**Benchtop peristaltic dispensing pump**

**Who needs it**
- Laboratory staff who move or dose liquids, with a bottle on one side and a vessel on the other.
- The liquid may touch only the tube, which is autoclaved or thrown away.

**What it must do**
- Pump 0.5 to 300 mL/min of water with the largest tube, both ways, against 1.4 bar.
- Repeat doses of 10 mL and more within 2%.
- Let a gloved user change the tube in under a minute, without tools and without threading an end through. No hand force over 50 N.
- Show the setting, and let the user set speed or dose at the front.
- Accept remote start, reverse, a speed signal and RS485 through one rear plug.

**What it must fit**
- Silicone pump tube, sizes 13 to 18: bore 0.8 to 7.9 mm, wall 1.6 mm.
- Heads and drives that laboratories already own:
  - two M4 screws 63.5 mm apart, 12.7 mm below the shaft
  - two 4 mm pegs on the drive, 37 mm apart, level with the shaft
  - a 12 mm head shaft with a tang 3.4 mm wide and 6.5 mm long, ending 9.1 mm behind the head's mounting face
- 100 to 240 V mains through a detachable IEC C13 cord.

**Limits**
- At most 230 mm wide, 400 mm deep and 200 mm high, head included, tube and plugs excluded.
- At most 4.5 kg, as it is often moved between benches.
- 0 to 40 °C; drips and spills, IP31; wiped with water or 70% ethanol.
- Electrical safety to IEC 61010-1.

**Business**
- 3,000 a year for five years.
- Factory cost of 300 euros at most, tooling included.

## Design

All sizes are in mm.

**What the flow and the tube ask of the rotor**

1. **Speed: 0.1 to 100 rpm.** The largest bore has an area of 49 mm². Its centre line runs at a radius of about 18.2, so a full turn would carry 49 × 2π × 18.2 = 5.6 mL. The three pinches take part of that, and I expect 3.8 mL, still to be tested. 300 mL/min then needs 79 rpm, and 0.5 mL/min needs 0.13 rpm.

2. **Torque: 1 N m.** Pressure is the small part: 1.4 bar × 3.8 mL / 2π = 0.08 N m. The rest goes into flattening the tube. I allow 1 N m in all and 60 to 100 N of push on the track, both estimates to be tested.

**Shutting the tube and handing over the seal**

3. **Three rollers under a 120° track.** Two rollers would need 180° of track. The tube would then leave straight down, into the trough that has to catch leaks under the rotor. With three, the next roller shuts the tube as the last one leaves. The lead-out curves open slowly: 10° past the track's end the gap has grown only from 2.3 to 2.65, so the seals overlap.

4. **A gap of 2.3 unloaded.** Two walls measure 3.2, and I want about 0.8 of that under load, or 2.6. Play and give should supply the other 0.3. All the tube sizes share one wall, so one gap serves them all. The rollers are 12 in diameter on a radius of 15.5, so the track's radius is 15.5 + 6 + 2.3 = 23.8.

5. **Rollers 22 long between two steel discs.** The largest tube flattens to about π × 11.1 / 2 = 17.4, so it stays on them. Each roller turns on two sealed bearings and a 4 mm dowel. At 100 N the dowel sees 50 N × 2.55 mm / 6.3 mm³ = 20 MPa.

**Opening the head without threading the tube**

6. **The track lifts off upward.** A fixed track would need the tube threaded in. A track block hinged at a lower corner would lie out to one side when open, above the very place where the tube has to go down. A block that lifts off leaves the rollers open from above.

7. **Two levers with cams pull it down.** The largest tube holds the block 11.1 − 2.3 = 8.8 up, and the cams reach 9. They pass centre by 14°, so the tube's own push keeps them shut. The block dips 0.2 on the way.

8. **Sprung clamps hold the tube's ends.** Each notch closes to 3.2, under the smallest tube's 4.0, and opens to 10.1, so the largest is squeezed by 1. Closing the block loads both clamps and lifting it frees them.

**Counting a dose**

9. **A stepper in line with the head, without a rotor sensor.** A DC gearmotor would need an encoder to count doses and to hold 0.1 rpm. A small geared stepper would add backlash at each reversal. A NEMA 23 motor, 76 long, should give about 1.4 N m at 100 rpm on 1.3 A, to be tested. For the cost aim, steps are counted, and nothing checks them yet.

10. **One 24 V, 50 W supply.** The load is about 15 W in the windings (2 × 1.3² × 4.3), 10.5 W at the shaft and 2 W in the driver. The supply (82 wide) and main board (80 wide) lie side by side behind the motor, which the width limit allows.

**Keeping the head's load out of the plastic case**

11. **Head to plate to steel.** The head's M4 screws enter brass inserts in a mounting plate. The plate stands on the 3 mm motor bracket, through an opening in the front shell. The shell only squeezes a gasket. A sleeve on the plate enters the bracket's pilot hole, so head and motor share a centre.

12. **A steel chassis under moulded ABS.** Floor and rear panel are one folded 1.5 mm sheet, which makes earthing simple. A cover folded from the same sheet would add about 0.1 m² × (11.8 − 3.2) kg/m² = 0.9 kg and bring the pump to 4.7 kg, over the limit.

**Where spills go**

13. **Drain first, then seal.** The head drains through its trough and two weep holes. The sleeve closes the coupling off from the case and drains forward. A gutter under the top seam leads water to the sides, and an eave drips clear of the rear vents. Vent slots are 2 wide, so a 2.5 mm probe stays out.

**How the pieces are made**

Five years make 15,000 pumps to share the cost of moulds, which the cost aim needs.

- Front shell, cover: moulded flame-retardant ABS, walls of 3, with slides for the side holes.
- Mounting plate: moulded PBT-GF30 with cored wells.
- Head base, support block, compression block: moulded PPSU, which stands ethanol while pressed pins and screws stress it. The track is milled parallel to the rollers.
- Levers: moulded PA6-GF30. Clamps: moulded acetal, one shape for both sides.
- Chassis, bracket: laser-cut, folded galvanised steel with clinch nuts.
- Rotor shaft, rollers, coupling, catch pins: turned stainless. Discs, yoke: laser-cut stainless, holes reamed.
- Mounting screws: cold-headed, with rolled threads.
- Knob: turned aluminium. Heat sink: sawn aluminium section. Clamp springs: coiled stainless wire.
- Films, display window, labels, gasket: die or laser cut. Circuit boards: FR4.
- Bought: motor, supply, display, encoder, switches, C14 inlet, 15-pin socket, bearings, dowels, tube, fasteners.

**Order of assembly**

1. Press nuts, standoffs and earth stud into the chassis. Fit feet, supply, main board, inlet and socket.
2. Join bracket, motor and coupling, and screw them to the floor.
3. Fit display, key board, films, knob and rocker to the shell, and screw the shell to the chassis.
4. Screw on the mounting plate with its gasket. Finish the wiring, test the earth, and fit the cover with six side screws.
5. Build the rollers and the rotor. Press the catch pins into the base. Slide the clamps onto the support block, then close base and support block round the rotor.
6. Screw the head to the drive. Fit pins, levers and yoke to the compression block.
7. Lay in a tube, set the block on with its levers open, close them and check delivery.

**Check against the brief**

- Liquid touches only the tube: met, as one unbroken silicone tube, which can be autoclaved, runs through the head.
- Flow of 0.5 to 300 mL/min, both ways: to be tested; 0.38 to 380 expected.
- 1.4 bar: to be tested.
- Doses within 2%: to be tested. The coupling's 0.3 of play a side lets about 6° go at each reversal, or 0.06 mL with the largest tube. Where the rollers stop matters more: one pinch takes (5.6 − 3.8) / 3 = 0.6 mL, 6% of a 10 mL dose. Doses of whole thirds of a turn avoid this, but come only in steps of 3.8 / 3 = 1.3 mL. For sizes between, a sensor must tell the control the rollers' place.
- Tube change in a minute without tools or threading: no tools or threading needed; the time is to be tested.
- Hand force of 50 N: to be tested. I expect about 6 N a lever, and up to 40 N with high friction.
- Front controls: met, with display, four keys and knob.
- Remote signals: met, through one 15-pin socket.
- Tube sizes 13 to 18: they fit; the clamps' grip is to be tested.
- Existing heads and drives: met. Holes and pegs are as given, the coupling's slot is 4.0 × 6.6, and the head carries the 3.4 × 6.5 tang.
- Mains and cord: the C14 inlet takes the cord. The voltage is missed: IEC 61010-1 adds 10% to 240 V, which makes 264 V, and the supply ends at 260 V. One rated for 264 V must replace it.
- Size: met, at 206 wide over the cover screws, 353 deep over the mounting screws and 180 high, against 230, 400 and 200.
- Mass: met, at 3.8 kg against 4.5.
- 0 to 40 °C, IP31, wiping: to be tested.
- IEC 61010-1: missed, as the rollers can turn in an open head. The electrical tests are still to be done.
- 300 euros: not costed; pieces, labour and moulds are to be added up before release. Moulded housings, the open-loop motor and the shared clamp serve it.

**Weak spots**

- A stalled rotor loses steps unnoticed. This stays open: stall detection or a rotor sensor must raise an alarm.
- The shaft has no lip seal; the sleeve and its drain must pass the drip test, or a seal be added.
- The levers' heels thin the wall behind the track to 1.3. Its stress and creep under 100 N are still to be worked out, and the wall thickened if they are too high.
- The cams have only 0.2 to spare over the largest tube; if the tolerances sum to more, they need a longer reach.
- The shaft's front slot can drive a second head, but the motor's torque does not cover two at 1 N m each.
- Solvents stronger than ethanol attack the case.

**Rollers that can turn in an open head**

No switch stops the rotor when the head is opened, so a remote start could catch a gloved finger during a tube change. Before release, lifting the block must cut the motor's current without shutting out the heads that laboratories already own, and the check to IEC 61010-1 must judge this. Two things have to be worked out: how the drive senses the block, which sits 19.3 in front of the mounting face with the head's base between, and how it can run an older head, which gives no signal, without leaving this one unguarded. The model still lacks this cut-off.

design.py (build123d, millimetres) builds the pieces and their assembly, and ends with product, the parts list, where each made piece names the folder of its shop programs. Its other words: bodies: what moves as one, the first standing still; joins: how the copies of a body hold; joints: a tree, each at 0 in the pose drawn; after: joints that move first; holds_by: the pair that keeps a setting, or hand, or load; loose: taken away before the rest moves; stops: copies that meet at the end of a range; springs: their two ends; order: each copy with the way it comes from, and how far; show: about six seconds of the product at work; comes_out: pulls right out; tube: a soft hose that may be pinched shut; yearly: how many are made in a year; spec: the ratings, loads, sizes and flows of such a product; harnesses: wires and cables with their ends, holds and runs, cut to length. Part 1 of 2:

FILE: design.py
"""Benchtop peristaltic dispensing pump: a stepper drive with a twin-lever, three-roller head."""
from functools import cache
from math import cos, radians, sin, tan

from build123d import *


def polar(r, angle):
    return Vector(r * cos(radians(angle)), r * sin(radians(angle)))


def pair(x, y):
    return [(x, y), (-x, y)]


# Case, in the product's frame
FOOT, TOP, WALL, DRAFT, FINE_DRAFT, SLOPE = 6, 180, 3, 1, 0.6, 15
LEAN, RAKE = tan(radians(DRAFT)), tan(radians(SLOPE))
SEAM_Y, SEAM_GAP, TOP_HALF, BROW_R, EDGE_R = 71, 0.8, 92, 10, 4
LAP, GUTTER, DRIP_HALF, DRIP_EDGE = 5, (2.4, 0.5), 90, (277, 141)
HEAD_X, AXIS_Z, NOSE_HALF, KNEE_Z = -26, 59, 54, 118
FLANK_HALF, FLANK_Y, FLANK_R, LEDGE_Z = 101.5, (26, 57), 14, 150
TAIL_Y, TAIL_Z, RIDGE_Y = (263, 274.5, 272), 44, (267, 258)
CHANNEL_Y, CHANNEL_Z, CHANNEL_HALF, CHANNEL_FLARE = 112, 159, (44.5, 49), 3.5
SIDE_Z, SIDE_Y, UPPER_SCREW, SCREW_SINK = 16, (48, 244), (262, 122), 1.5
SHELL_SCREW_Y, LIP_Y, GATE_LAND = 62, 31, (12, 2.5)

# Controls, on the two sloping faces
FILM, PANE, PCB, BOARD_DEPTH = 0.5, 1, 1.6, 10.3
KEYPAD_X, KEYPAD, KEYPAD_S = 61.5, (45, 135), 84
KEYS, KEY, KEY_H, KEY_TRAVEL = pair(9, 90.5) + pair(9, 69), (14, 16), 9.5, 0.3
KEY_FILM, KEY_FILM_T, KEY_FILM_AT = (41, 46), 0.2, [(0, 80)]
KNOB_S, KNOB_D, KNOB_H, KNOB_GAP, KNOB_PUSH, ENCODER_L, KNOB_SCREW, POINTER = 132, 17, 14, 1, 0.5, 21, 6, (4.5, 1, 0.3)
KNOB_BORE = 6, ENCODER_L - BOARD_DEPTH - KNOB_GAP  # the knob seats on the shaft's end
TICKS, TICK_R, LINE, ENGRAVED = 12, (11.5, 14), 0.5, 0.3
ROCKER_S, ROCKER_HOLE, ROCKER_THROW = 41.5, (19.2, 12.9), 24
SCREEN_S, FRAME, WINDOW, PANE_SIZE = 28, (93, 36), (83, 20), (88, 26)
DISPLAY_SCREWS, KEY_SCREWS = pair(46, 14) + pair(46, -14), pair(16, 57) + pair(16, 112)
KEY_BOARD, KEY_BOARD_S = (42, 92), 99

# Chassis and what stands on it
SHEET, BRACKET_T, FLANGE, RELIEF, CLINCH_HOLE = 1.5, 3, 18, 2, 5.4
FLOOR_Z, FLOOR_Y, REAR_Y, REAR_TOP = FOOT + SHEET, (4.5, 258), 271, 146.5
EAR_X, EAR_Y, RAIL_X, RAIL_Y, POST_X, POST_Z = 91.1, (38, 69), 98.15, (71, 252), 96.3, (50, 130)
APRON_HALF, SKIRT_HALF, REAR_HALF = 90, 97.3, 95.5  # no gap to the case takes a 2.5 probe
FEET = pair(74, 24) + pair(74, 236)
BRACKET_Y, BRACKET_W, BRACKET_TOP, BRACKET_FOOT = 26, 90, 105, 50
BRACKET_SCREWS = [(HEAD_X + x, y) for x, y in pair(36, 42) + pair(36, 66)]
MOTOR, MOTOR_L, MOTOR_FLANGE, MOTOR_HOLES, MOTOR_PILOT, MOTOR_SHAFT = 56.4, 76, 5, 47.14, 38.1, (6.35, 21)  # NEMA 23
MOTOR_SCREWS = pair(MOTOR_HOLES / 2, MOTOR_HOLES / 2) + pair(MOTOR_HOLES / 2, -MOTOR_HOLES / 2)
SUPPLY, SUPPLY_AT, SUPPLY_PITCH, TERMINAL_PITCH = (82, 99, 30), (38, 156), 55, 9.5
MAIN_BOARD, MAIN_AT, MAIN_SCREWS, STANDOFF = (80, 100), (-51, 165), pair(35, 45) + pair(35, -45), 8
DRIVER_AT, DRIVER, SINK, FINS, FIN, SINK_BASE = (14, -22), (4.4, 9.7, 1.1), (9, 12, 10), 3, 1.2, 2
INLET_AT, INLET_HOLE, SOCKET_AT, SOCKET_HOLE, SOCKET_PITCH = (68, 82), (27.2, 31.2), (-66, 70), (28.8, 11.4), 33.3
INLET_TABS, STUD_AT, STUD_L, LOCK_WASHER, LUG, NUT_H = pair(7, 0) + [(0, 8)], (20, 244), 15, 0.5, 0.8, 3.2
LUG_Z = FLOOR_Z + LOCK_WASHER, FLOOR_Z + 2 * LOCK_WASHER + LUG + NUT_H  # the inlet's earth, then the supply's, each under its own locked nut
FLOOR_TIES, WALL_TIE = [(87, 185, 0), (70, 80, -25), (14, 84, 90)], (58, 95)  # x, y, heading; y, z
VENT, VENT_PITCH, VENTS, REAR_VENT, FLOOR_VENT = (2, 24), 7, (12, 18), (-24, 127), (-45, 96)
MOTOR_NETS, DISPLAY_NETS = ["A2", "A1", "B1", "B2"], ["GND", "+5V", "LCD_CS", "MOSI", "SCK"]
KEY_NETS = ["GND", "+5V", "KEY1", "KEY2", "KEY3", "KEY4", "ENC_PUSH", "ENC_A", "ENC_B"]
SIGNAL_NETS = ["GND", "START", "REVERSE", "SPEED", "RS485_B", "RS485_A", "RUN_C", "RUN_E"]

# Head: x across, y up from the shaft, z forward from the mounting face
HEAD_WALL, PLAY = 2.5, 0.3
MOUNT, PIPS, PIP = pair(31.75, -12.7), pair(18.5, 0), (4, 2)
PLATE_T, PLATE_WELLS, PILOT_HOLE, SPIGOT = 4.5, pair(32.5, 2) + pair(32.5, 36), MOTOR_PILOT + 0.1, (MOTOR_PILOT - 0.4, 1.2)
OPENING, OPENING_Y, GASKET_T = (79, 66), 11, 3  # in the shell, behind the mounting plate
HALF, BOTTOM, CROWN, BASE_R, CORNER_R = 45.5, -32, 71, 39, 18
BASE_D, SUPPORT_D, FRONT_D, PAD_H = 19, 43, 58, 2
SUPPORT_HALF, EAVE, APEX, APEX_R, ROOF_GAP = 44.5, -1, 26, 20, 0.6
POCKET_D, SILL_ANGLE, BEVEL_D, BLOCK_D, ARCH_Y, SWELL = 33, -13, 40.5, 46.5, 29, 1.5
ARC_LABEL_R, ARC_LABEL_SPAN, LABEL, LABEL_Y, LABEL_T = 21.5, 116, (28, 7), -23, 0.25
TROUGH_X, TROUGH_TOP, LEDGE, TIE_SCREWS, SLEEVE_D = 36.5, -10.5, (41.2, -20, 2), pair(19, -22), 8.8
GUIDE_X, GUIDE_Y, GUIDE_DEPTH, GUIDE_PLAY, RIB, HORN, DRAIN = 8, 28, 4, 0.2, 1.6, (15, 4.5), (10, 5)
TUBE_D, TUBE_WALL, TUBE_Z = 9.6, 1.6, (BASE_D + SUPPORT_D) / 2  # pump tube size 17
TUBE_TAILS = [(58, -9.5), (79, -19), (113, -30.5), (166, -45)], [(58, -10), (79, -20), (113, -34), (138, -39.5)]
ROLLERS, ROLLER_D, ROLLER_L, ORBIT, WRAP = 3, 12, 22, 15.5, 120
NIP = 2.3  # unloaded; play and give under the tube open it to 0.8 of two walls
TRACK_R = ORBIT + ROLLER_D / 2 + NIP
LEAD_OUT = polar(2 * TRACK_R, 90 - WRAP / 2)  # centre of the curve that leads the tube off the track
JAW_Y = LEAD_OUT.Y - TRACK_R
DISC_D, DISC_T, DISC_BORE, DISC_GRIP, WAIST_D, SPACER, END_FLOAT = 38, 3, 14, 0.04, 15.5, 0.5, 0.1
HUB_Z = BASE_D - DISC_T, SUPPORT_D + DISC_T  # the discs are sunk in the housings, so the rollers span the chamber
SHAFT_D, SHAFT_OUT, TANG, SLOT = 12, 9.1, (3.4, 6.5), (4, 6.6)  # tang and slot of stacking heads
TANG_LEAD, SEAT_LEAD = 0.8, 0.3
MAIN_BEARING, ROLLER_BEARING, ROLLER_SHOULDER = (12, 21, 5), (4, 9, 4), 8.2  # sealed stainless 6801 and 684
SEAT_D, ROLLER_BORE = MAIN_BEARING[1] + 0.01, ROLLER_BEARING[1] - 0.01  # rings that turn under the load are pressed, the others slide
COUPLING_D, COUPLING_L, COUPLING_Z, COUPLING_SCREW = 18, 22, -25, 6
SHAFT_END = FRONT_D + PAD_H + COUPLING_Z + COUPLING_L  # a stacked head meets the slot as this one meets the coupling
PIN_D, PIN_HOLE, LEVER_EYE, PIVOT_L, AXLE_L = 4, 3.96, 4.07, 22, 28
PIVOT, LEVER_T, HUB_R, BACK_R, BACK_ANGLE, HEEL_ANGLE, NECK_ANGLE, SWING = Vector(27, 36), 11.8, 19.5, 36, 190, -34, 49, 120
LEVER_TIP, BLEND = [(8, 34), (5.5, 36.5), (3, 35.5), (-6, 21.5)], (6, 2.8)
BLOCK_Z, LEVER_Z = BASE_D + PLAY, POCKET_D - GUIDE_PLAY - LEVER_T
YOKE_HALF, YOKE_Y, YOKE_T, YOKE_EYE, YOKE_SCREWS = 37, (8, 43), 1.5, 4.03, pair(5.3, 34)
CATCH_D, CATCH_HOLE, CATCH_GRIP, NECK, CATCH_OUT = 6, 5.97, 13, (4, 2), 6
CATCH_R, DRAW, CAM_SPAN, CAM_SLOPE, OVER_CENTRE, DIP = 6.5, 9, 112, 32, 14, 0.2  # the block dips as the cams pass centre
CATCH = PIVOT - Vector(0, CATCH_R)
BACK_CENTRE = polar(BACK_R - HUB_R, BACK_ANGLE)
REST = PIVOT + polar(BACK_R - HUB_R, BACK_ANGLE - SWING) + polar(BACK_R, NECK_ANGLE - 2.5 - SWING)  # where the open lever lies on its pocket's sill
CLAMP_W, CLAMP_T, CLAMP_WALL = SUPPORT_D - BASE_D - 2 * PLAY, HALF - TROUGH_X - PLAY, 2
CLAMP_RISE, CLAMP_PUSH, GRIP_H, NOTCH_R = 4.4, 2.5, 7.6, 8  # the notch shuts to 3.2, for pump tube from size 13
SPRING_D, SPRING_WIRE, SPRING_COILS, SPRING_FREE, SPRING_X = 5, 0.5, 10, 19.5, 39.3
SPRING_TOP = JAW_Y - GRIP_H - CLAMP_WALL
SPRING_L = SPRING_TOP - LEDGE[1]
THUMB_D, THUMB_H, THUMB_L, THUMB_THREAD, THUMB_SLOT = 10.5, 11, 67, 12, (1.2, 2)  # M4
THUMB_PITCH, THUMB_ENGAGED = 0.7, THUMB_L - FRONT_D - PAD_H  # in the mounting plate's inserts

FACING = (0, -cos(radians(SLOPE)), sin(radians(SLOPE)))
PANEL = Plane((KEYPAD_X, 0, FOOT), (1, 0, 0), FACING)
SCREEN = Plane(Vector(HEAD_X, 0, KNEE_Z) + PANEL.y_dir * SCREEN_S, (1, 0, 0), FACING)
HEAD = Plane((HEAD_X, -PLATE_T, AXIS_Z), (1, 0, 0), (0, -1, 0))
REAR = Plane.XZ.offset(-REAR_Y)
CUT, KEEP = Mode.SUBTRACT, Mode.INTERSECT


def side_x(y, z):
    return TOP_HALF + (TOP - z + y - SEAM_Y) * LEAN


def flank_x(z):
    return FLANK_HALF - (z - FOOT) * LEAN


def sides(x, y, z):
    """A place on each side of the case, its z pointing outward."""
    return [Location(Plane((s * x, y, z), (0, 1, 0), (s, 0, 0))) for s in (1, -1)]


def tie_places():
    """Three on the floor and one on the shell's left wall, the wires along each one's y"""
    on_wall = Plane((WALL - side_x(*WALL_TIE), *WALL_TIE), (0, 1, 1), (1, LEAN, -LEAN))
    return [Plane((x, y, FLOOR_Z), polar(1, heading), (0, 0, 1)) for x, y, heading in FLOOR_TIES] + [on_wall]


def cover_screws(y, z):
    return sides(flank_x(z) - SCREW_SINK, y, z)


# ---- Features that many pieces share

def slab(shape, z0, z1, taper=0, on=Plane.XY):
    """The shape extruded from z0 to z1, narrowing on the way by the taper."""
    with BuildPart() as p:
        with BuildSketch(on.offset(z0)):
            add(shape)
        extrude(amount=z1 - z0)
        if taper:
            walls = lambda s: [f for f in s.faces() if abs(f.normal_at().dot(on.z_dir)) < 0.5]
            add([s.draft(walls(s), on.offset(z0), taper if z1 > z0 else -taper) for s in p.solids()], mode=Mode.REPLACE)
    return p.part


def posts(d, z0, z1, at=((0, 0),), taper=0, on=Plane.XY):
    with BuildPart() as p:
        with BuildSketch(Plane.XZ):
            Polygon((0, z0), (d / 2, z0), (d / 2 - abs(z1 - z0) * tan(radians(taper)), z1), (0, z1), align=None)
        revolve(axis=Axis.Z)
    return [on.location * Pos(*place) * p.part for place in at]


def oblong(size, r=0, at=((0, 0),), grow=0):
    with BuildSketch() as s:
        with Locations(*at):
            Rectangle(size[0] + 2 * grow, size[1] + 2 * grow)
        if r:
            fillet(s.vertices(), r + grow)
    return s.sketch


def span(x0, x1, y0, y1, both=False):
    middle = pair((x0 + x1) / 2, (y0 + y1) / 2)
    return oblong((x1 - x0, y1 - y0), at=middle if both else middle[:1])


def outline(*corners, both=False):
    """A polygon, anticlockwise, of corners (x, y) or (x, y, radius); both: its right half is given."""
    corners = [*corners, *((-c[0], *c[1:]) for c in reversed(corners) if both and c[0])]
    with BuildSketch() as s:
        Polygon(*(c[:2] for c in corners), align=None)
        for x, y, r in (c for c in corners if len(c) == 3):
            fillet(s.vertices().sort_by_distance((x, y, 0))[0], r)
    return s.sketch


def grown(shape, by):
    with BuildSketch() as s:
        add(shape)
        if by:
            offset(amount=by, kind=Kind.INTERSECTION)
    return s.sketch


def lofted(*levels, ruled=True):
    return Solid.make_loft([Pos(0, 0, z) * shape.face().outer_wire() for z, shape in levels], ruled)


def bent(points, t):
    """The section of a sheet whose outside runs anticlockwise through the points; inner radius t."""
    with BuildSketch() as s:
        with BuildLine():
            FilletPolyline(*points, radius=2 * t)
            offset(amount=t, side=Side.LEFT)
        make_face()
    return s.sketch


# ---- Case

def shell_plan(z, inset, back=0, narrow=0):
    """The front shell's outline at a height: the nose grows out of the sloping face."""
    behind = inset / cos(radians(SLOPE)) + back
    face, nose = (z - FOOT) * RAKE + behind, max(inset, (z - KNEE_Z) * RAKE + behind)
    rear, r = SEAM_Y - SEAM_GAP + inset, EDGE_R - inset
    with BuildSketch() as s:
        with BuildLine():
            for way in (1, -1):
                edge = HEAD_X + way * (NOSE_HALF - inset - narrow)
                x0, x1 = (way * (side_x(y, z) - inset - narrow) for y in (face, rear))
                step = Bezier((edge - 4 * way, nose), (edge, nose), (edge + way, face), (edge + 6 * way, face), weights=[1, 6, 3, 1])
                FilletPolyline(step @ 1, (x0, face), (x1, rear), radius=r)
            Line((x1, rear), (-x1, rear))
            Line(step @ 0, (2 * HEAD_X - (step @ 0).X, nose))
        make_face()
    return z, s.sketch


@cache
def shell_body(inset):
    r, knee = BROW_R - inset, KNEE_Z - inset * tan(radians(SLOPE / 2))
    arc = [polar(r, a) for a in range(SLOPE, 91, 15)]
    backs = [arc[0].X - p.X - (p.Y - arc[0].Y) * RAKE for p in arc]
    brow = [shell_plan(TOP - BROW_R + p.Y, inset, b, (EDGE_R - inset) * b / backs[-1] * 0.7) for p, b in zip(arc, backs)]
    with BuildPart() as p:
        add(lofted(shell_plan(FOOT, inset), shell_plan(knee, inset), brow[0]))
        add(lofted(*brow, ruled=False))
    return p.part


def lap(grow=0):
    """The shell's tongue under the cover's edge, over the top and down both sides, as a solid block"""
    low, high = LEDGE_Z - WALL - 20 * grow, TOP - WALL / 2 + grow
    half = lambda z: side_x(SEAM_Y, z) - WALL / 2 + grow
    return slab(outline((half(low), low), (half(high), high, 2 + grow), both=True), 2 - SEAM_Y, -SEAM_Y - LAP - 3 * grow, 0 if grow else DRAFT, Plane.XZ)


def make_front_shell():
    with BuildPart() as p:
        add(shell_body(0))
        add(shell_body(WALL), mode=CUT)
        add(slab(oblong((GATE_LAND[0], 2), at=[(HEAD_X - KEYPAD_X, 1)]), 0, -GATE_LAND[1], on=PANEL))  # gate land under the rim
        # The tongue, and its gutter, which leads what enters the seam to the sides
        add(lap() - slab(outline(*((side_x(SEAM_Y, z) - WALL, z) for z in (KNEE_Z, TOP - WALL)), both=True), 0, -100, on=Plane.XZ))
        rim, top, (wide, deep) = SEAM_Y - SEAM_GAP, TOP - WALL / 2, GUTTER
        add(slab(outline((rim, top), (rim, top - deep), (rim + wide - deep, top - deep), (rim + wide, top)), -TOP_HALF, TOP_HALF, on=Plane.YZ), mode=CUT)
        # Display: recesses for frame and pane, and the opening
        add(slab(oblong(FRAME, 2.5, grow=PLAY), 1, -FILM, on=SCREEN), mode=CUT)
        add(slab(oblong(PANE_SIZE, 4, grow=PLAY), 0, -FILM - PANE, on=SCREEN), mode=CUT)
        add(slab(oblong(WINDOW, 2), 0, -WALL - 1, on=SCREEN), mode=CUT)
        # Keypad: recesses for its two films, and holes for keys, encoder and rocker
        add(slab(oblong(KEYPAD, 3, [(0, KEYPAD_S)], PLAY), 1, -FILM, on=PANEL), mode=CUT)
        add(slab(oblong(KEY_FILM, 3, KEY_FILM_AT, PLAY), 0, -FILM - KEY_FILM_T, on=PANEL), mode=CUT)
        add(slab(oblong(KEY, 3, KEYS, PLAY), 0, -WALL - 1, on=PANEL), mode=CUT)
        add(posts(7.4, 0, -WALL - 1, [(0, KNOB_S)], on=PANEL), mode=CUT)
        add(slab(oblong(ROCKER_HOLE, at=[(0, ROCKER_S)]), 0, -WALL - 1, on=PANEL), mode=CUT)
        # Bosses for display and key board
        for plane, places in ((SCREEN, DISPLAY_SCREWS), (PANEL, KEY_SCREWS)):
            add(posts(6.3, 0.5 - WALL, -BOARD_DEPTH, places, DRAFT, plane))
            add(posts(2.5, -BOARD_DEPTH, 0.3 - WALL, places, FINE_DRAFT, plane), mode=CUT)
        # Opening behind the mounting plate, its sill sloping with the mould's pull
        add(HEAD.location * lofted((-PLATE_T - WALL - 1, oblong(OPENING, 6, [(0, OPENING_Y)])), (1 - PLATE_T, oblong(OPENING, 6, [(0, OPENING_Y + 5 * RAKE)]))), mode=CUT)
        # Seats for the chassis's ears, and pads under the cover's front screws
        seat = Pos(SHELL_SCREW_Y, SIDE_Z) * Rot(0, 0, -SLOPE) * span(-35, 5, -7, 3.5)
        add([slab(seat, s * EAR_X, s * (EAR_X + 2), on=Plane.YZ) for s in (1, -1)])
        lip = span(LIP_Y, SEAM_Y - SEAM_GAP, FOOT, FOOT + 2)  # shuts the gap under the cover's flanks
        add([slab(lip, s * (EAR_X + 2), s * (FLANK_HALF - WALL - 1), on=Plane.YZ) for s in (1, -1)])
        with Locations(*sides(EAR_X, SIDE_Y[0], SIDE_Z)):
            add(posts(9, 1, flank_x(SIDE_Z + 5) - WALL - EAR_X, taper=DRAFT))
            add(posts(4.5, -1, 9), mode=CUT)
        with Locations(*sides(EAR_X + WALL, SHELL_SCREW_Y, SIDE_Z)):
            add(posts(9, 0, 2) + posts(4.5, -WALL - 1, 0), mode=CUT)
    return p.part


def flank_outline(inset=0):
    """The cover's raised side, in y and z; inset, it is open below and behind."""
    front = [(FLANK_Y[1] + inset * 0.8, LEDGE_Z - inset, FLANK_R - inset), (FLANK_Y[0] + inset, FOOT)]
    if inset:
        return outline(*front, (320, FOOT), (320, LEDGE_Z - inset))
    return outline(*front, (TAIL_Y[0], FOOT, 6), (TAIL_Y[1], TAIL_Z), (TAIL_Y[2], LEDGE_Z))


def leaning(half, y0, y1):
    """A block along y whose sides lean in by the draft from this half width at the bottom."""
    return slab(outline((half + LEAN, FOOT - 1), (half - TOP * LEAN, FOOT + TOP), both=True), -y0, -y1, on=Plane.XZ)


@cache
def cover_body(inset):
    low, high, front = LEDGE_Z - 2 * WALL, TOP - inset, SEAM_Y - 10
    rear = lambda z: RIDGE_Y[1] + (RIDGE_Y[0] - RIDGE_Y[1]) * (TOP - z) / (TOP - LEDGE_Z) - inset
    with BuildPart() as hood:
        add(lofted(*((z, outline((side_x(SEAM_Y, z) - inset, front), (side_x(SEAM_Y, z) - inset, rear(z)), both=True)) for z in (low, high))))
        # The channel between the two ridges
        floor, rim = (outline((CHANNEL_HALF[0] + g, CHANNEL_Y - g, 3 + inset), (CHANNEL_HALF[1] + g, 280), both=True) for g in (inset - CHANNEL_FLARE, inset))
        add(lofted((CHANNEL_Z - inset, floor), (high + 1, rim)), mode=CUT)
        crest = hood.edges().filter_by_position(Axis.Z, high - 0.1, TOP).filter_by(lambda e: e.center().Y > front + 1)
        tail = hood.edges().filter_by(lambda e: e.center().Y > rear(high) and e.bounding_box().size.Z > 10)
        fillet(crest + tail, EDGE_R - 0.5 - inset)
    with BuildPart() as p:
        add(slab(flank_outline(inset), -110, 110, on=Plane.YZ))
        add(leaning(FLANK_HALF - inset, 0, 330), mode=KEEP)
        fillet(p.edges().filter_by(lambda e: abs(e.center().X) > 90 and e.center().Z > TAIL_Z and e.center().Y < 200), EDGE_R - 0.5 - inset)
        add(hood.part)
    return p.part


def cover_mouth():
    """The room that the front shell takes between the cover's flanks."""
    return leaning(side_x(SEAM_Y, FOOT) + 0.2, -40, SEAM_Y)


def make_cover():
    with BuildPart() as p:
        add(cover_body(0))
        add(cover_body(WALL), mode=CUT)
        add(cover_mouth(), mode=CUT)
        add(lap(0.15), mode=CUT)
        # An eave over the rear panel: spills drip from its edge, clear of the vents
        root, (y, z) = TAIL_Y[2], DRIP_EDGE
        eave = outline((root - 1, LEDGE_Z), (root - 1, LEDGE_Z - WALL), (root, LEDGE_Z - WALL), (y - 2.5, z + 3.5), (y - 1.5, z), (y, z), (y - 0.2, z + 5), (root, LEDGE_Z))
        add(slab(eave, -DRIP_HALF, DRIP_HALF, on=Plane.YZ))
        with Locations(*cover_screws(SIDE_Y[0], SIDE_Z), *cover_screws(SIDE_Y[1], SIDE_Z), *cover_screws(*UPPER_SCREW)):
            add(posts(9, 0, 3) + posts(4.5, -3, 0), mode=CUT)
    return p.part


def supply_screws():
    return [(SUPPLY_AT[0], SUPPLY_AT[1] + s * SUPPLY_PITCH / 2) for s in (1, -1)]


def standoffs():
    return [(MAIN_AT[0] + x, MAIN_AT[1] + y) for x, y in MAIN_SCREWS]


def floor_holes():
    with BuildSketch() as s:
        for d, places in ((CLINCH_HOLE, FEET), (4.5, BRACKET_SCREWS), (3.4, supply_screws()), (4.2, standoffs()), (4, [STUD_AT])):
            with Locations(*places):
                Circle(d / 2)
        with Locations(FLOOR_VENT), GridLocations(VENT_PITCH, 0, VENTS[0], 1):
            SlotOverall(VENT[1], VENT[0], rotation=90)
    return s.sketch


def rear_holes():
    with BuildSketch() as s:
        add(oblong(INLET_HOLE, at=[INLET_AT]))  # IEC C14 inlet with fuse drawer
        add(oblong(SOCKET_HOLE, 3, [SOCKET_AT]))  # D-sub 15, mounted from behind
        with Locations(SOCKET_AT):
            SlotCenterToCenter(SOCKET_PITCH, 3.2)
        with Locations(REAR_VENT), GridLocations(VENT_PITCH, 0, VENTS[1], 1):  # under the cover's drip edge, and none above the inlet
            SlotOverall(VENT[1], VENT[0], rotation=90)
    return s.sketch


def make_chassis():
    """Floor and rear panel in one sheet"""
    bend, wide = 2 * SHEET, 110
    with BuildPart() as p:
        add(slab(bent([(FLOOR_Y[0], FOOT), (FLOOR_Y[1], FOOT), (REAR_Y, TAIL_Z), (REAR_Y, REAR_TOP)], SHEET), -SKIRT_HALF, SKIRT_HALF, on=Plane.YZ))
        add(slab(span(APRON_HALF, wide, 0, EAR_Y[0], both=True), 0, 10), mode=CUT)
        add(slab(span(EAR_X - bend, wide, EAR_Y[0] - RELIEF, RAIL_Y[0], both=True), 0, 10), mode=CUT)
        add(slab(span(RAIL_X - bend, wide, 0, RAIL_Y[1] + RELIEF, both=True), 0, 10), mode=CUT)
        add(slab(span(POST_X - bend, wide, POST_Z[0] - RELIEF, POST_Z[1] + RELIEF, both=True), -1, 3, on=REAR), mode=CUT)
        add(slab(span(REAR_HALF, wide, POST_Z[1], TOP, both=True), -1, 3, on=REAR), mode=CUT)
        for x, (y0, y1) in ((EAR_X, EAR_Y), (RAIL_X, RAIL_Y)):
            add(slab(bent([(-x, FOOT + FLANGE), (-x, FOOT), (x, FOOT), (x, FOOT + FLANGE)], SHEET), -y0, -y1, on=Plane.XZ))
        add(slab(bent([(POST_X, REAR_Y - FLANGE), (POST_X, REAR_Y), (-POST_X, REAR_Y), (-POST_X, REAR_Y - FLANGE)], SHEET), *POST_Z))
        add(slab(floor_holes(), 0, 10), mode=CUT)
        add(slab(rear_holes(), -1, 3, on=REAR), mode=CUT)
        with Locations(*flange_nuts()):
            add(posts(CLINCH_HOLE, -2, 1), mode=CUT)
    return p.part


def flange_nuts():
    places = (EAR_X, SIDE_Y[0], SIDE_Z), (EAR_X, SHELL_SCREW_Y, SIDE_Z), (RAIL_X, SIDE_Y[1], SIDE_Z), (POST_X, *UPPER_SCREW)
    return [place * Rot(180, 0, 0) for x, y, z in places for place in sides(x - SHEET, y, z)]


def bracket_holes():
    """About the motor's axis: the NEMA 23 pilot, and nuts for motor and mounting plate."""
    with BuildSketch() as s:
        Circle(PILOT_HOLE / 2)
        with Locations(*MOTOR_SCREWS, *PLATE_WELLS):
            Circle(CLINCH_HOLE / 2)
    return s.sketch


def make_motor_bracket():
    """Ties motor and mounting plate to the floor"""
    with BuildPart() as p:
        section = bent([(BRACKET_Y, BRACKET_TOP), (BRACKET_Y, FLOOR_Z), (BRACKET_Y + BRACKET_FOOT, FLOOR_Z)], BRACKET_T)
        add(slab(section, HEAD_X - BRACKET_W / 2, HEAD_X + BRACKET_W / 2, on=Plane.YZ))
        add(slab(bracket_holes(), 0, -40, on=HEAD), mode=CUT)
        add(posts(CLINCH_HOLE, 0, 12, BRACKET_SCREWS), mode=CUT)
    return p.part


def head_outline():
    return outline((HALF, BOTTOM, CORNER_R + 1), (HALF, CROWN, BASE_R), both=True)


def make_mounting_plate():
    back, (spigot, spigot_l) = -PLATE_T - BRACKET_Y, SPIGOT
    with BuildPart() as p:
        add(slab(grown(head_outline(), -1.5), -HEAD_WALL, 0, DRAFT))
        # Screw wells that stand on the motor bracket, their ribs, and bosses for the inserts
        add(posts(12.5, -1, back, PLATE_WELLS, FINE_DRAFT))
        (x, y0), (_, y1) = PLATE_WELLS[::2]
        add(slab(span(x - 1, x + 1, MOUNT[0][1], y1, both=True), -1, -9, DRAFT))
        add(slab(span(-x, x, y1 - 1, y1 + 1), -1, -9, DRAFT))
        add(posts(10.4, -1, -10, MOUNT, DRAFT))
        add(posts(8.8, 0, back + WALL, PLATE_WELLS, FINE_DRAFT) + posts(4.5, back, 0, PLATE_WELLS), mode=CUT)
        add(posts(5, 0, -10, MOUNT) + posts(COUPLING_D + 2, 0, -HEAD_WALL), mode=CUT)
        add(posts(PIP[0], 0, PIP[1], PIPS, 5))
        # A sleeve with three crush ribs centres the plate in the motor's own pilot hole; it shuts the coupling off from the case, and drains to the front
        ribs = [polar(PILOT_HOLE / 2 - 0.52, angle) for angle in (90, 210, 330)]
        add(posts(spigot, back - spigot_l, -HEAD_WALL, taper=-FINE_DRAFT) + posts(1, back - spigot_l, -HEAD_WALL, ribs, -FINE_DRAFT))
        add(posts(spigot - 3.4, back - spigot_l, -HEAD_WALL, taper=FINE_DRAFT) + posts(4, -HEAD_WALL - 0.5, 0, [(0, 3.4 - spigot / 2)]), mode=CUT)
    return p.part


def make_plate_gasket():
    """Closed-cell foam, squeezed by a third between plate and shell; its pitched top sheds what runs down the nose"""
    with BuildPart() as p:
        with BuildSketch():
            add(outline((HALF - 2, BOTTOM + 2, CORNER_R - 1), (HALF - 2, 52, 20), (0, KNEE_Z - AXIS_Z - 2, 30), both=True))
            add(oblong(OPENING, 6, [(0, OPENING_Y)]), mode=CUT)
        extrude(amount=GASKET_T)
    return p.part


# ---- Controls

def keypad_outline():
    with BuildSketch() as s:
        add(oblong(KEYPAD, 3, [(0, KEYPAD_S)]))
        add(oblong(ROCKER_HOLE, at=[(0, ROCKER_S)]), mode=CUT)
        add(oblong(KEY, 3, KEYS), mode=CUT)
        with Locations((0, KNOB_S)):
            Circle(4, mode=CUT)
    return s.sketch


def make_keypad_overlay():
    with BuildPart() as p:
        add(slab(keypad_outline(), 0, FILM))
        with BuildSketch(Plane.XY.offset(FILM)):
            with Locations((0, KNOB_S)), PolarLocations(sum(TICK_R) / 2, TICKS):
                Rectangle(TICK_R[1] - TICK_R[0], LINE)
        extrude(amount=-ENGRAVED, mode=CUT)
    return p.part


def make_key_film():
    return slab(oblong(KEY_FILM, 3, KEY_FILM_AT), 0, KEY_FILM_T)


def make_display_frame():
    with BuildPart() as p:
        with BuildSketch():
            RectangleRounded(*FRAME, 2.5)
            RectangleRounded(*WINDOW, 2, mode=CUT)
        extrude(amount=FILM)
    return p.part


def make_display_pane():
    with BuildPart() as p:
        with BuildSketch():
            RectangleRounded(*PANE_SIZE, 4)
        extrude(amount=PANE)
    return p.part


def make_knob():
    start, width, depth = POINTER
    with BuildPart() as p:
        add(posts(KNOB_D, 0, KNOB_H))
        chamfer(p.edges().sort_by(Axis.Z)[-1], 0.8)
        add(posts(KNOB_BORE[0], 0, KNOB_BORE[1]), mode=CUT)
        add(posts(3, 0, KNOB_D, [(0, KNOB_SCREW)], on=Plane.XZ), mode=CUT)  # M3 set screw, underneath
        with BuildSketch(Plane.XY.offset(KNOB_H)):
            SlotCenterPoint((-KNOB_D / 2, 0), (-start, 0), width)
        extrude(amount=-depth, mode=CUT)
    return p.part


def make_key_board():
    with BuildPart() as p:
        add(slab(oblong(KEY_BOARD, at=[(0, KEY_BOARD_S)]), 0, PCB))
        add(posts(3.2, 0, PCB, KEY_SCREWS), mode=CUT)
        add(slab(oblong((2.8, 1.5), 0.7, [(0, KNOB_S + s * 5.6) for s in (1, -1)]), 0, PCB), mode=CUT)  # the encoder's lugs
    return p.part


def make_main_board():
    with BuildPart() as p:
        add(slab(oblong(MAIN_BOARD), 0, PCB))
        add(posts(3.2, 0, PCB, MAIN_SCREWS), mode=CUT)
    return p.part


def make_heat_sink():
    with BuildPart() as p:
        with BuildSketch(Plane.XZ):
            Rectangle(SINK[0], SINK_BASE, align=(Align.CENTER, Align.MIN))
            with GridLocations((SINK[0] - FIN) / (FINS - 1), 0, FINS, 1):
                Rectangle(FIN, SINK[2], align=(Align.CENTER, Align.MIN))
        extrude(amount=SINK[1] / 2, both=True)
    return p.part


# ---- Head

def pin_seats(d, at, mouth, floor):
    """A reamed hole on each side, with the drill's point."""
    point = floor + 0.3 * d * (1 if floor > mouth else -1)
    with BuildPart() as p:
        with BuildSketch(Plane.XZ):
            Polygon((0, mouth), (d / 2, mouth), (d / 2, floor), (0, point), align=None)
        revolve(axis=Axis.Z)
    return [Pos(x, y) * p.part for x, y in pair(at.X, at.Y)]


def bearing_seat(mouth, floor):
    lead = SEAT_LEAD if floor > mouth else -SEAT_LEAD
    return posts(SEAT_D, mouth, floor) + posts(SEAT_D + 2 * SEAT_LEAD, mouth, mouth + 2 * lead, taper=45)


def make_head_base():
    inner, seat = BASE_D - HEAD_WALL, HUB_Z[0] - MAIN_BEARING[2]
    guide, horn = GUIDE_X + RIB / 2 + GUIDE_PLAY, HALF - HEAD_WALL - GUIDE_PLAY
    with BuildPart() as room:
        add(slab(grown(head_outline(), -HEAD_WALL), 0, inner, DRAFT))
        # Bosses and ribs behind the wall
        add(slab(span(-guide - 2, guide + 2, GUIDE_Y - 2, CROWN), inner, inner - GUIDE_DEPTH, DRAFT), mode=CUT)
        add(posts(DISC_D + 6, inner, inner - DISC_T, taper=DRAFT) + posts(26, inner, seat - 2, taper=DRAFT), mode=CUT)
        add(posts(9.4, inner, 0, MOUNT, DRAFT) + posts(8.4, inner, 0, PIPS, DRAFT) + posts(11.5, inner, 2, pair(CATCH.X, CATCH.Y), DRAFT), mode=CUT)
        add(slab(oblong((2 * HALF, RIB + 0.2), at=[(0, CATCH.Y), (0, 46)]), inner, 4, FINE_DRAFT), mode=CUT)
        add(slab(span(CATCH.X + 1.5, CATCH.X + 3.5, MOUNT[0][1], CROWN, both=True), inner, 1, FINE_DRAFT), mode=CUT)
        for y0, y1 in ((BOTTOM, -12), (12, CATCH.Y)):
            add(slab(span(-RIB / 2, RIB / 2, y0, y1), inner, seat - 1, DRAFT), mode=CUT)
    with BuildSketch() as horns:
        add(outline((horn - HEAD_WALL, 1), (horn, 1), (horn, HORN[0] - 3), (horn - 1.3, HORN[0]), (horn - HEAD_WALL, HORN[0])))
        mirror(about=Plane.YZ)
    with BuildPart() as p:
        add(slab(head_outline(), 0, BASE_D, DRAFT))
        fillet(p.edges().group_by(Axis.Z)[-1], 0.8)
        add(room.part, mode=CUT)
        # A groove guides the compression block's top, and two horns its lower corners
        add(slab(span(-guide, guide, GUIDE_Y, CROWN + 1), BASE_D, BASE_D - GUIDE_DEPTH, FINE_DRAFT), mode=CUT)
        add(slab(horns.sketch, BASE_D, BASE_D + HORN[1], DRAFT))
        # Hollow pillars that carry and centre the support block
        add(posts(11, BASE_D, SUPPORT_D + 1.5, TIE_SCREWS, FINE_DRAFT))
        add(posts(7, inner, SUPPORT_D - 2, TIE_SCREWS, FINE_DRAFT) + posts(3.4, inner, FRONT_D, TIE_SCREWS) + posts(6.6, SUPPORT_D, FRONT_D, TIE_SCREWS), mode=CUT)
        add(posts(DISC_D + 1.5, BASE_D, HUB_Z[0], taper=DRAFT) + bearing_seat(HUB_Z[0], seat) + posts(18.5, 0, seat), mode=CUT)
        add(posts(4.9, 0, BASE_D, MOUNT, FINE_DRAFT) + posts(PIP[0] + 0.1, 0, inner - DISC_T, PIPS, FINE_DRAFT), mode=CUT)
        add(pin_seats(CATCH_HOLE, CATCH, BASE_D, BASE_D - CATCH_GRIP), mode=CUT)
        add(slab(span(TROUGH_X, TROUGH_X + CLAMP_WALL + 2 * PLAY, -20, -1, both=True), inner, BASE_D), mode=CUT)  # clamp guides
        add(slab(oblong((4, 8), at=pair(10, BOTTOM)), 0, 2), mode=CUT)  # weep holes
    return p.part


def support_outline(inset=0):
    return grown(outline((SUPPORT_HALF, BOTTOM, CORNER_R), (SUPPORT_HALF, EAVE), (0, APEX, APEX_R), both=True), -inset)


def make_support_block():
    inner, bevel = FRONT_D - HEAD_WALL, FRONT_D - 6
    ledge_x, ledge_y, ledge_t = LEDGE
    with BuildSketch() as trough:  # closes the rotor in from below; the clamp springs stand on its ledges
        add(support_outline())
        add(span(-TROUGH_X, TROUGH_X, BOTTOM - 1, TROUGH_TOP), mode=KEEP)
        add(span(-ledge_x, ledge_x, ledge_y - ledge_t, ledge_y))
        add(support_outline(HEAD_WALL) & span(2.3 - TROUGH_X, TROUGH_X - 2.3, BOTTOM, 0), mode=CUT)
    with BuildPart() as room:
        add(lofted((SUPPORT_D, support_outline(HEAD_WALL)), (bevel - 0.6, support_outline(HEAD_WALL + 0.3)), (inner, support_outline(5))))
        # Bosses, and ribs that carry the trough and guide the clamps
        for rib in ((TROUGH_X - 2.3, TROUGH_X, BOTTOM, TROUGH_TOP), (TROUGH_X - 1, HALF, ledge_y - ledge_t, ledge_y), (TROUGH_X + CLAMP_WALL + 2 * PLAY, HALF, -12, -10)):
            add(slab(span(*rib, both=True), SUPPORT_D, inner, -FINE_DRAFT), mode=CUT)
        add(posts(25, HUB_Z[1], inner, taper=-DRAFT) + posts(6.4, SUPPORT_D, inner, TIE_SCREWS, -DRAFT), mode=CUT)
    with BuildPart() as p:
        add(lofted((SUPPORT_D, support_outline()), (bevel, support_outline(0.3)), (FRONT_D, support_outline(3.5))))
        add(slab(span(-HALF, HALF, EAVE, APEX), SUPPORT_D, SUPPORT_D + 1) - lofted((SUPPORT_D, support_outline(1)), (SUPPORT_D + 1, support_outline(-0.2))), mode=CUT)  # leads the block in
        # Raised lozenge with two pips that locate a stacked head
        add(slab(outline((0, -17.5, 14), (31, 0, 6.5), (0, 17.5, 14), both=True), FRONT_D, FRONT_D + PAD_H, 25))
        add(posts(THUMB_D + 3, FRONT_D, FRONT_D + PAD_H, MOUNT, 25))
        add(posts(PIP[0], FRONT_D + PAD_H, FRONT_D + PAD_H + PIP[1], PIPS, 5))
        fillet(p.edges().group_by(Axis.Z)[-1], 1)
        add(room.part, mode=CUT)
        add(slab(trough.sketch, SUPPORT_D, BASE_D, FINE_DRAFT))
        add(posts(SLEEVE_D, inner, BASE_D, MOUNT, FINE_DRAFT))  # the mounting screws clamp through these sleeves
        # The trough's drain, and ramps that lead the ledges under the clamp springs
        add(slab(oblong((DRAIN[0], 8), at=[(0, BOTTOM)]), BASE_D, BASE_D + DRAIN[1], 3), mode=CUT)
        ramp = outline((ledge_y - 1, BASE_D), (ledge_y, BASE_D), (ledge_y, BASE_D + 4))
        add([slab(ramp, s * TROUGH_X, s * HALF, on=Plane.YZ) for s in (1, -1)], mode=CUT)
        seat = HUB_Z[1] + MAIN_BEARING[2] + PLAY
        add(bearing_seat(HUB_Z[1], seat) + posts(19, seat, inner + PAD_H, taper=DRAFT) + posts(SHAFT_D + 1, seat, FRONT_D + PAD_H), mode=CUT)
        add(posts(5.3, BASE_D, FRONT_D + PAD_H, MOUNT, FINE_DRAFT) + posts(2.6, SUPPORT_D, inner - 1, TIE_SCREWS, FINE_DRAFT) + posts(7, inner, inner + PAD_H, PIPS, 10), mode=CUT)
        add(slab(type_label_outline(0.2), FRONT_D, FRONT_D - LABEL_T), mode=CUT)
    return p.part


def track_outline(grow=0):
    """All that lies under the track and its two lead-outs."""
    end, jaw = polar(TRACK_R + grow, 90 - WRAP / 2), JAW_Y + grow
    with BuildSketch() as s:
        with BuildLine():
            RadiusArc(end, (LEAD_OUT.X, jaw), grow - TRACK_R)
            Polyline((LEAD_OUT.X, jaw), (60, jaw), (60, -20), (0, -20))
            mirror(about=Plane.YZ)
            ThreePointArc(end, (0, TRACK_R + grow), (-end.X, end.Y))
        make_face()
    return s.sketch


@cache
def block_body(inset):
    rear, bevel, front = BLOCK_Z, BEVEL_D - inset / 3, BLOCK_D - inset
    shoulders = lambda half, y: outline((half - inset, -10), (half - inset, y - inset), (0, y + 14 - inset * 1.3), both=True)
    with BuildSketch() as grip:  # the crown, with three hollows for the fingers
        with Locations((0, ARCH_Y)):
            Circle(CROWN - ARCH_Y - inset)
            with PolarLocations(44.5, 3, 68, 66):
                Circle(7 + inset, mode=CUT)
        add(outline((12 - inset, 42), (29.5 - inset, 75), both=True), mode=KEEP)
        if not inset:
            fillet(grip.vertices().filter_by_position(Axis.Y, 60, CROWN), 1.2)
    with BuildPart() as p:
        add(slab(grip.sketch, rear, front, DRAFT))
        split(bisect_by=Plane((0, 58.5, front), z_dir=(0, sin(radians(15)), cos(radians(15)))), keep=Keep.BOTTOM)
        with BuildSketch(Plane.XZ.offset(-ARCH_Y)):  # the arch
            Polygon((0, rear), (35.3 - inset, rear), (35 - inset, POCKET_D), (32.5 - inset, bevel), (29 - inset * 0.6, front), (0, front), align=None)
        revolve(axis=Axis((0, ARCH_Y, 0), (0, 0, 1)))
        add(lofted((rear, shoulders(HALF, 36.5)), (bevel, shoulders(HALF - 0.4, 34)), (front, shoulders(41 + inset / 2, 31 + inset / 2))))
        add(slab(grown(outline((22, 5), (15, 45, 17), both=True), -inset), front, front + SWELL, 30))
        add(slab(track_outline(inset), rear, BLOCK_D if inset else SUPPORT_D - PLAY, -FINE_DRAFT if inset else 0), mode=CUT)  # the track is milled parallel to the rollers
        add(slab(support_outline(-ROOF_GAP - inset), SUPPORT_D - PLAY - inset, BLOCK_D + 3, -DRAFT), mode=CUT)
    return p.part


def lever_pockets():
    with BuildSketch() as s:
        with Locations(PIVOT):
            Circle(HUB_R + 2 * GUIDE_PLAY)  # the lever's heel swings through a shallow hollow in the track's back
        add(span(GUIDE_X + RIB, PIVOT.X, 0, PIVOT.Y), mode=KEEP)
        Polygon(REST - polar(4, SILL_ANGLE), REST + polar(16, SILL_ANGLE), (60, 75), (29.5, 75), (12, 42), align=None)
        mirror(about=Plane.YZ)
    return slab(s.sketch, BASE_D, POCKET_D, FINE_DRAFT)


def block_ways(grow=0):
    """Notches in the track's rear edge, behind the tube, that pass the catch pins and the horns"""
    wall = HALF - HEAD_WALL
    return [slab(oblong((CATCH_D + 1, 18), at=pair(CATCH.X, 5), grow=grow), BLOCK_Z, BLOCK_Z + CATCH_OUT + grow, FINE_DRAFT),
            slab(span(wall - HEAD_WALL - 1 - grow, wall + grow, -1, 4, both=True), BLOCK_Z, BLOCK_Z + HORN[1] + grow, DRAFT)]


def make_compression_block():
    with BuildPart() as room:
        add(block_body(HEAD_WALL))
        # Ribs behind the track, and bosses for the pivot pins and the yoke
        add(slab(oblong((RIB, 60), at=pair(GUIDE_X, 45)), BLOCK_Z, BLOCK_D, -FINE_DRAFT), mode=CUT)
        add(posts(6.4, BLOCK_Z, BLOCK_D, YOKE_SCREWS, -FINE_DRAFT) + posts(8.4, POCKET_D, BLOCK_D, pair(PIVOT.X, PIVOT.Y), -DRAFT), mode=CUT)
        for rib in ((PIVOT.X - RIB / 2, PIVOT.X + RIB / 2, 0, PIVOT.Y), (GUIDE_X, PIVOT.X, PIVOT.Y - RIB / 2, PIVOT.Y + RIB / 2), (PIVOT.X, PIVOT.X + 6, PIVOT.Y - 1, PIVOT.Y + 3)):
            add(slab(span(*rib, both=True), POCKET_D + 0.5, BLOCK_D, -FINE_DRAFT), mode=CUT)
    with BuildPart() as p:
        add(block_body(0))
        add(room.part, mode=CUT)
        add([lever_pockets(), *block_ways()], mode=CUT)
        # The yoke's seat, and the ribs that run in the base's groove
        add(slab(span(-GUIDE_X - RIB, GUIDE_X + RIB, 0, YOKE_Y[1] + PLAY) - track_outline(HEAD_WALL), BLOCK_Z, BLOCK_Z + YOKE_T), mode=CUT)
        add(posts(2.6, BLOCK_Z, BLOCK_D - 3, YOKE_SCREWS, FINE_DRAFT), mode=CUT)
        add(slab(span(GUIDE_X - RIB / 2, GUIDE_X + RIB / 2, YOKE_Y[1] + PLAY, CROWN - 7, both=True), BLOCK_Z, BASE_D - GUIDE_DEPTH + 0.1, FINE_DRAFT))
        add(pin_seats(PIN_HOLE, PIVOT, POCKET_D, BLOCK_Z + PIVOT_L), mode=CUT)
        add(slab(arc_label_outline(0.2), BLOCK_D + 0.1, BLOCK_D - LABEL_T), mode=CUT)
    return p.part


def yoke_outline():
    way = NECK[0] + 2 * PLAY
    with BuildSketch() as s:
        add(outline((YOKE_HALF, YOKE_Y[0], 2), (YOKE_HALF, YOKE_Y[1], 8), both=True))
        add(track_outline(HEAD_WALL), mode=CUT)
        for x, y in pair(CATCH.X, CATCH.Y + DIP - PLAY):
            SlotCenterPoint((x, 0), (x, y), way, mode=CUT)
            add(outline((x - 5, YOKE_Y[0]), (x + 5, YOKE_Y[0]), (x, YOKE_Y[0] + 9)), mode=CUT)
        with Locations(*YOKE_SCREWS):
            Circle(1.7, mode=CUT)
    return s.sketch


def make_yoke():
    """Backs the track and carries the pivot pins' rear ends; its slots run behind the catch pins' heads"""
    with BuildPart() as p:
        add(slab(yoke_outline(), 0, YOKE_T))
        add(posts(YOKE_EYE, 0, YOKE_T, pair(PIVOT.X, PIVOT.Y)), mode=CUT)
    return p.part


def arc_label_outline(grow=0):
    with BuildSketch() as s:
        with BuildLine(mode=Mode.PRIVATE):
            arc = CenterArc((0, ARCH_Y), ARC_LABEL_R, 90 - ARC_LABEL_SPAN / 2, ARC_LABEL_SPAN)
        SlotArc(arc, LABEL[1] + 2 * grow)
    return s.sketch


def type_label_outline(grow=0):
    with BuildSketch() as s, Locations((0, LABEL_Y)):
        SlotOverall(LABEL[0] + 2 * grow, LABEL[1] + 2 * grow)
    return s.sketch

def make_arc_label():
    return slab(arc_label_outline(), 0, LABEL_T)


def make_type_label():
    return slab(type_label_outline(), 0, LABEL_T)


def cam_outline(grow=0):
    """All that the catch pin's head sweeps in the lever: from its seat over a flat that passes centre, then along the ramp"""
    seat, crest, reach = Vector(0, -CATCH_R), CATCH_R * cos(radians(OVER_CENTRE)), CATCH_R + DRAW
    knee, entry, hub = polar(crest / cos(radians(CAM_SLOPE)), OVER_CENTRE + CAM_SLOPE - 90), polar(reach, CAM_SPAN - 90), CATCH_R - PLAY
    with BuildSketch() as s:
        with BuildLine():
            Polyline((0, -hub), seat, knee)
            ramp = TangentArc(knee, (knee.normalized() + entry.normalized()).normalized() * (knee.length * reach) ** 0.5, tangent=knee - seat)
            TangentArc(ramp @ 1, entry, tangent=ramp % 1)
            Polyline(entry, polar(reach, SWING - 90), polar(hub, SWING - 90))
            RadiusArc(polar(hub, SWING - 90), (0, -hub), hub)
        make_face()
        offset(amount=CATCH_D / 2 + grow)
    return s.sketch


def lever_hollow():
    with BuildSketch() as s:  # cored from behind
        with Locations(BACK_CENTRE):
            Circle(BACK_R - 3)
        add(outline((-3.5, 3.5, 1), (20, 17), (20, 21), (-3.5, 21)), mode=KEEP)
        add(outline((8.5, -9.6, 0.6), (15, -9.1, 0.6), (16.6, -1.5, 0.6)))
    return s.sketch


def cam_mouth(grow=0):
    """The gap in the lever's rear edge by which the catch pin enters"""
    way = Rot(0, 0, SWING - 90) * oblong((10, CATCH_D + 1), at=[(HUB_R, 0)], grow=grow)
    return slab(way, 0, BLOCK_Z + CATCH_OUT - LEVER_Z + grow, 3)


def lever_outline():
    flank, neck, heel = polar(-HUB_R, BACK_ANGLE), BACK_CENTRE + polar(BACK_R, NECK_ANGLE), polar(HUB_R, HEEL_ANGLE)
    toe = Vector(LEVER_TIP[-1][0], -CATCH_R - CATCH_D)
    with BuildSketch() as s:
        with BuildLine():
            RadiusArc(heel, flank, -HUB_R)
            RadiusArc(flank, neck, -BACK_R)
            Polyline(neck, *LEVER_TIP, toe, heel)
        make_face()
        fillet(s.vertices().filter_by_position(Axis.Y, 23, 50), 2)
        fillet(s.vertices().sort_by_distance(toe)[0], 5.5)
    return s.sketch


@cache
def make_right_lever():
    """About its pivot. Its lower wall is the cam that draws the block down; the tube keeps it in its seat, past centre."""
    with BuildPart() as p:
        add(slab(lever_outline(), 0, LEVER_T, FINE_DRAFT))
        add([slab(room, 0, LEVER_T - HEAD_WALL, FINE_DRAFT) for room in (cam_outline(0.03), lever_hollow())], mode=CUT)
        add(cam_mouth(), mode=CUT)
        add(slab(outline((-2.5, 22.5), (4.4, 22.5), (5.4, 35, 0.8)), 0, LEVER_T - 5, DRAFT), mode=CUT)
        split(bisect_by=Plane((0, 22, LEVER_T), z_dir=(0, 0.2, 1)), keep=Keep.BOTTOM)  # the tip thins
        add(posts(LEVER_EYE, 0, LEVER_T), mode=CUT)
        with BuildSketch(Plane(BACK_CENTRE, polar(1, -25), polar(1, -115))):  # blend along the back
            with Locations((BACK_R - BLEND[0], LEVER_T - BLEND[1] + 0.05)):
                Rectangle(BLEND[0] + 1, BLEND[1] + 1, align=(Align.MIN, Align.MIN))
                Ellipse(*BLEND, mode=CUT)
        revolve(axis=Axis(BACK_CENTRE, (0, 0, 1)), revolution_arc=72, mode=CUT)
        top, root = Vector(LEVER_TIP[-2]), Vector(LEVER_TIP[-1])
        add(posts(1, 0, LEVER_T - 3, [top + (root - top) * k / 9 for k in range(1, 7)], FINE_DRAFT))  # ribs for the thumb
    return p.part


def make_left_lever():
    return make_right_lever().mirror(Plane.YZ)


def make_tube_clamp():
    """A slider with a curved notch; z = 0 is its open side, toward the trough."""
    _, ledge_y, ledge_t = LEDGE
    sill, lintel, depth = ledge_y - ledge_t - CLAMP_RISE, ledge_y + CLAMP_PUSH, CLAMP_T - CLAMP_WALL
    half, notch = CLAMP_W / 2, [(0, JAW_Y - GRIP_H + NOTCH_R)]
    with BuildPart() as room:
        add(slab(span(CLAMP_WALL - half, half - CLAMP_WALL, sill, JAW_Y - CLAMP_RISE - CLAMP_WALL), 0, depth, FINE_DRAFT))
        add(posts(2 * (NOTCH_R + CLAMP_WALL) - 0.5, 0, depth, notch, -FINE_DRAFT), mode=CUT)
        add(slab(span(-4.4, 4.4, lintel, 0), 0, depth, -FINE_DRAFT), mode=CUT)
        add(slab(span(-2.8, 2.8, lintel - 1, SPRING_TOP), 0, depth - 1, FINE_DRAFT))  # spring pocket
    with BuildPart() as p:
        add(slab(outline((half, sill - CLAMP_WALL, 1.5), (half, JAW_Y - CLAMP_RISE, 1), both=True), 0, CLAMP_T, FINE_DRAFT))
        fillet(p.edges().group_by(Axis.Z)[-1], 0.8)
        add(posts(2 * NOTCH_R, 0, CLAMP_T, notch, -DRAFT), mode=CUT)
        add(room.part, mode=CUT)
        add(slab(span(half - 3, half + 1, sill, lintel, both=True), 0, 4.8, FINE_DRAFT), mode=CUT)  # the ledge passes here
        add(slab(span(half - 1, half + 2, -17, -6, both=True), 0, CLAMP_WALL))  # guide lugs
    return p.part


def shaft_steps():
    """(diameter, from, to) of journals, disc seats and waist."""
    waist = (ROLLER_L + END_FLOAT) / 2 + SPACER
    return (SHAFT_D, -SHAFT_OUT, SHAFT_END), (DISC_BORE + DISC_GRIP, *HUB_Z), (WAIST_D, TUBE_Z - waist, TUBE_Z + waist)


def make_rotor_shaft():
    flat, tip, root = TANG[0] / 2, -SHAFT_OUT, TANG[1] - SHAFT_OUT
    with BuildPart() as p:
        for step in shaft_steps():
            add(posts(*step))
        ends = p.edges().filter_by(GeomType.CIRCLE).sort_by(Axis.Z)
        chamfer([ends[0], ends[-1]], 0.5)
        seats = p.edges().filter_by(GeomType.CIRCLE).group_by(SortBy.RADIUS)[-2].sort_by(Axis.Z)
        chamfer([seats[0], seats[-1]], SEAT_LEAD)
        with BuildSketch(Plane.XZ):
            add(outline((flat - TANG_LEAD, tip), (SHAFT_D, tip), (SHAFT_D, root), (flat, root), (flat, tip + TANG_LEAD)))
            mirror(about=Plane.YZ)
        extrude(amount=SHAFT_D, both=True, mode=CUT)
        add(slab(oblong((SLOT[0], 2 * SHAFT_D)), SHAFT_END, SHAFT_END - SLOT[1]), mode=CUT)
    return p.part


def roller_places():
    return [polar(ORBIT, 90 + k * 360 / ROLLERS) for k in range(ROLLERS)]


def make_rotor_disc():
    with BuildPart() as p:
        with BuildSketch():
            Circle(DISC_D / 2)
            Circle(DISC_BORE / 2, mode=CUT)
            with Locations(*roller_places()):
                Circle(PIN_HOLE / 2, mode=CUT)
        extrude(amount=DISC_T)
    return p.part


def ring(bore, outside, length):
    with BuildPart() as p:
        with BuildSketch():
            Circle(outside / 2)
            Circle(bore / 2, mode=CUT)
        extrude(amount=length)
    return p.part


def make_roller():
    with BuildPart() as p:
        add(ring(ROLLER_SHOULDER, ROLLER_D, ROLLER_L))
        add(posts(ROLLER_BORE, 0, ROLLER_BEARING[2]) + posts(ROLLER_BORE, ROLLER_L, ROLLER_L - ROLLER_BEARING[2]), mode=CUT)
        chamfer(p.edges().filter_by(GeomType.CIRCLE).group_by(SortBy.RADIUS)[-1], 0.3)
    return p.part


def make_coupling():
    """Takes the head's tang with 0.3 of play a side, in a slot with a flared mouth"""
    half = SLOT[0] / 2
    slot = outline((half, COUPLING_L - SLOT[1]), (half, COUPLING_L - TANG_LEAD), (half + TANG_LEAD, COUPLING_L), both=True)
    with BuildPart() as p:
        add(ring(MOTOR_SHAFT[0], COUPLING_D, COUPLING_L))
        chamfer(p.edges().filter_by(GeomType.CIRCLE).group_by(SortBy.RADIUS)[-1], 0.3)
        add(slab(slot, -COUPLING_D, COUPLING_D, on=Plane.XZ), mode=CUT)
        add(posts(4, 0, -COUPLING_D, [(0, COUPLING_SCREW)], on=Plane.XZ), mode=CUT)  # M4 set screw
    return p.part
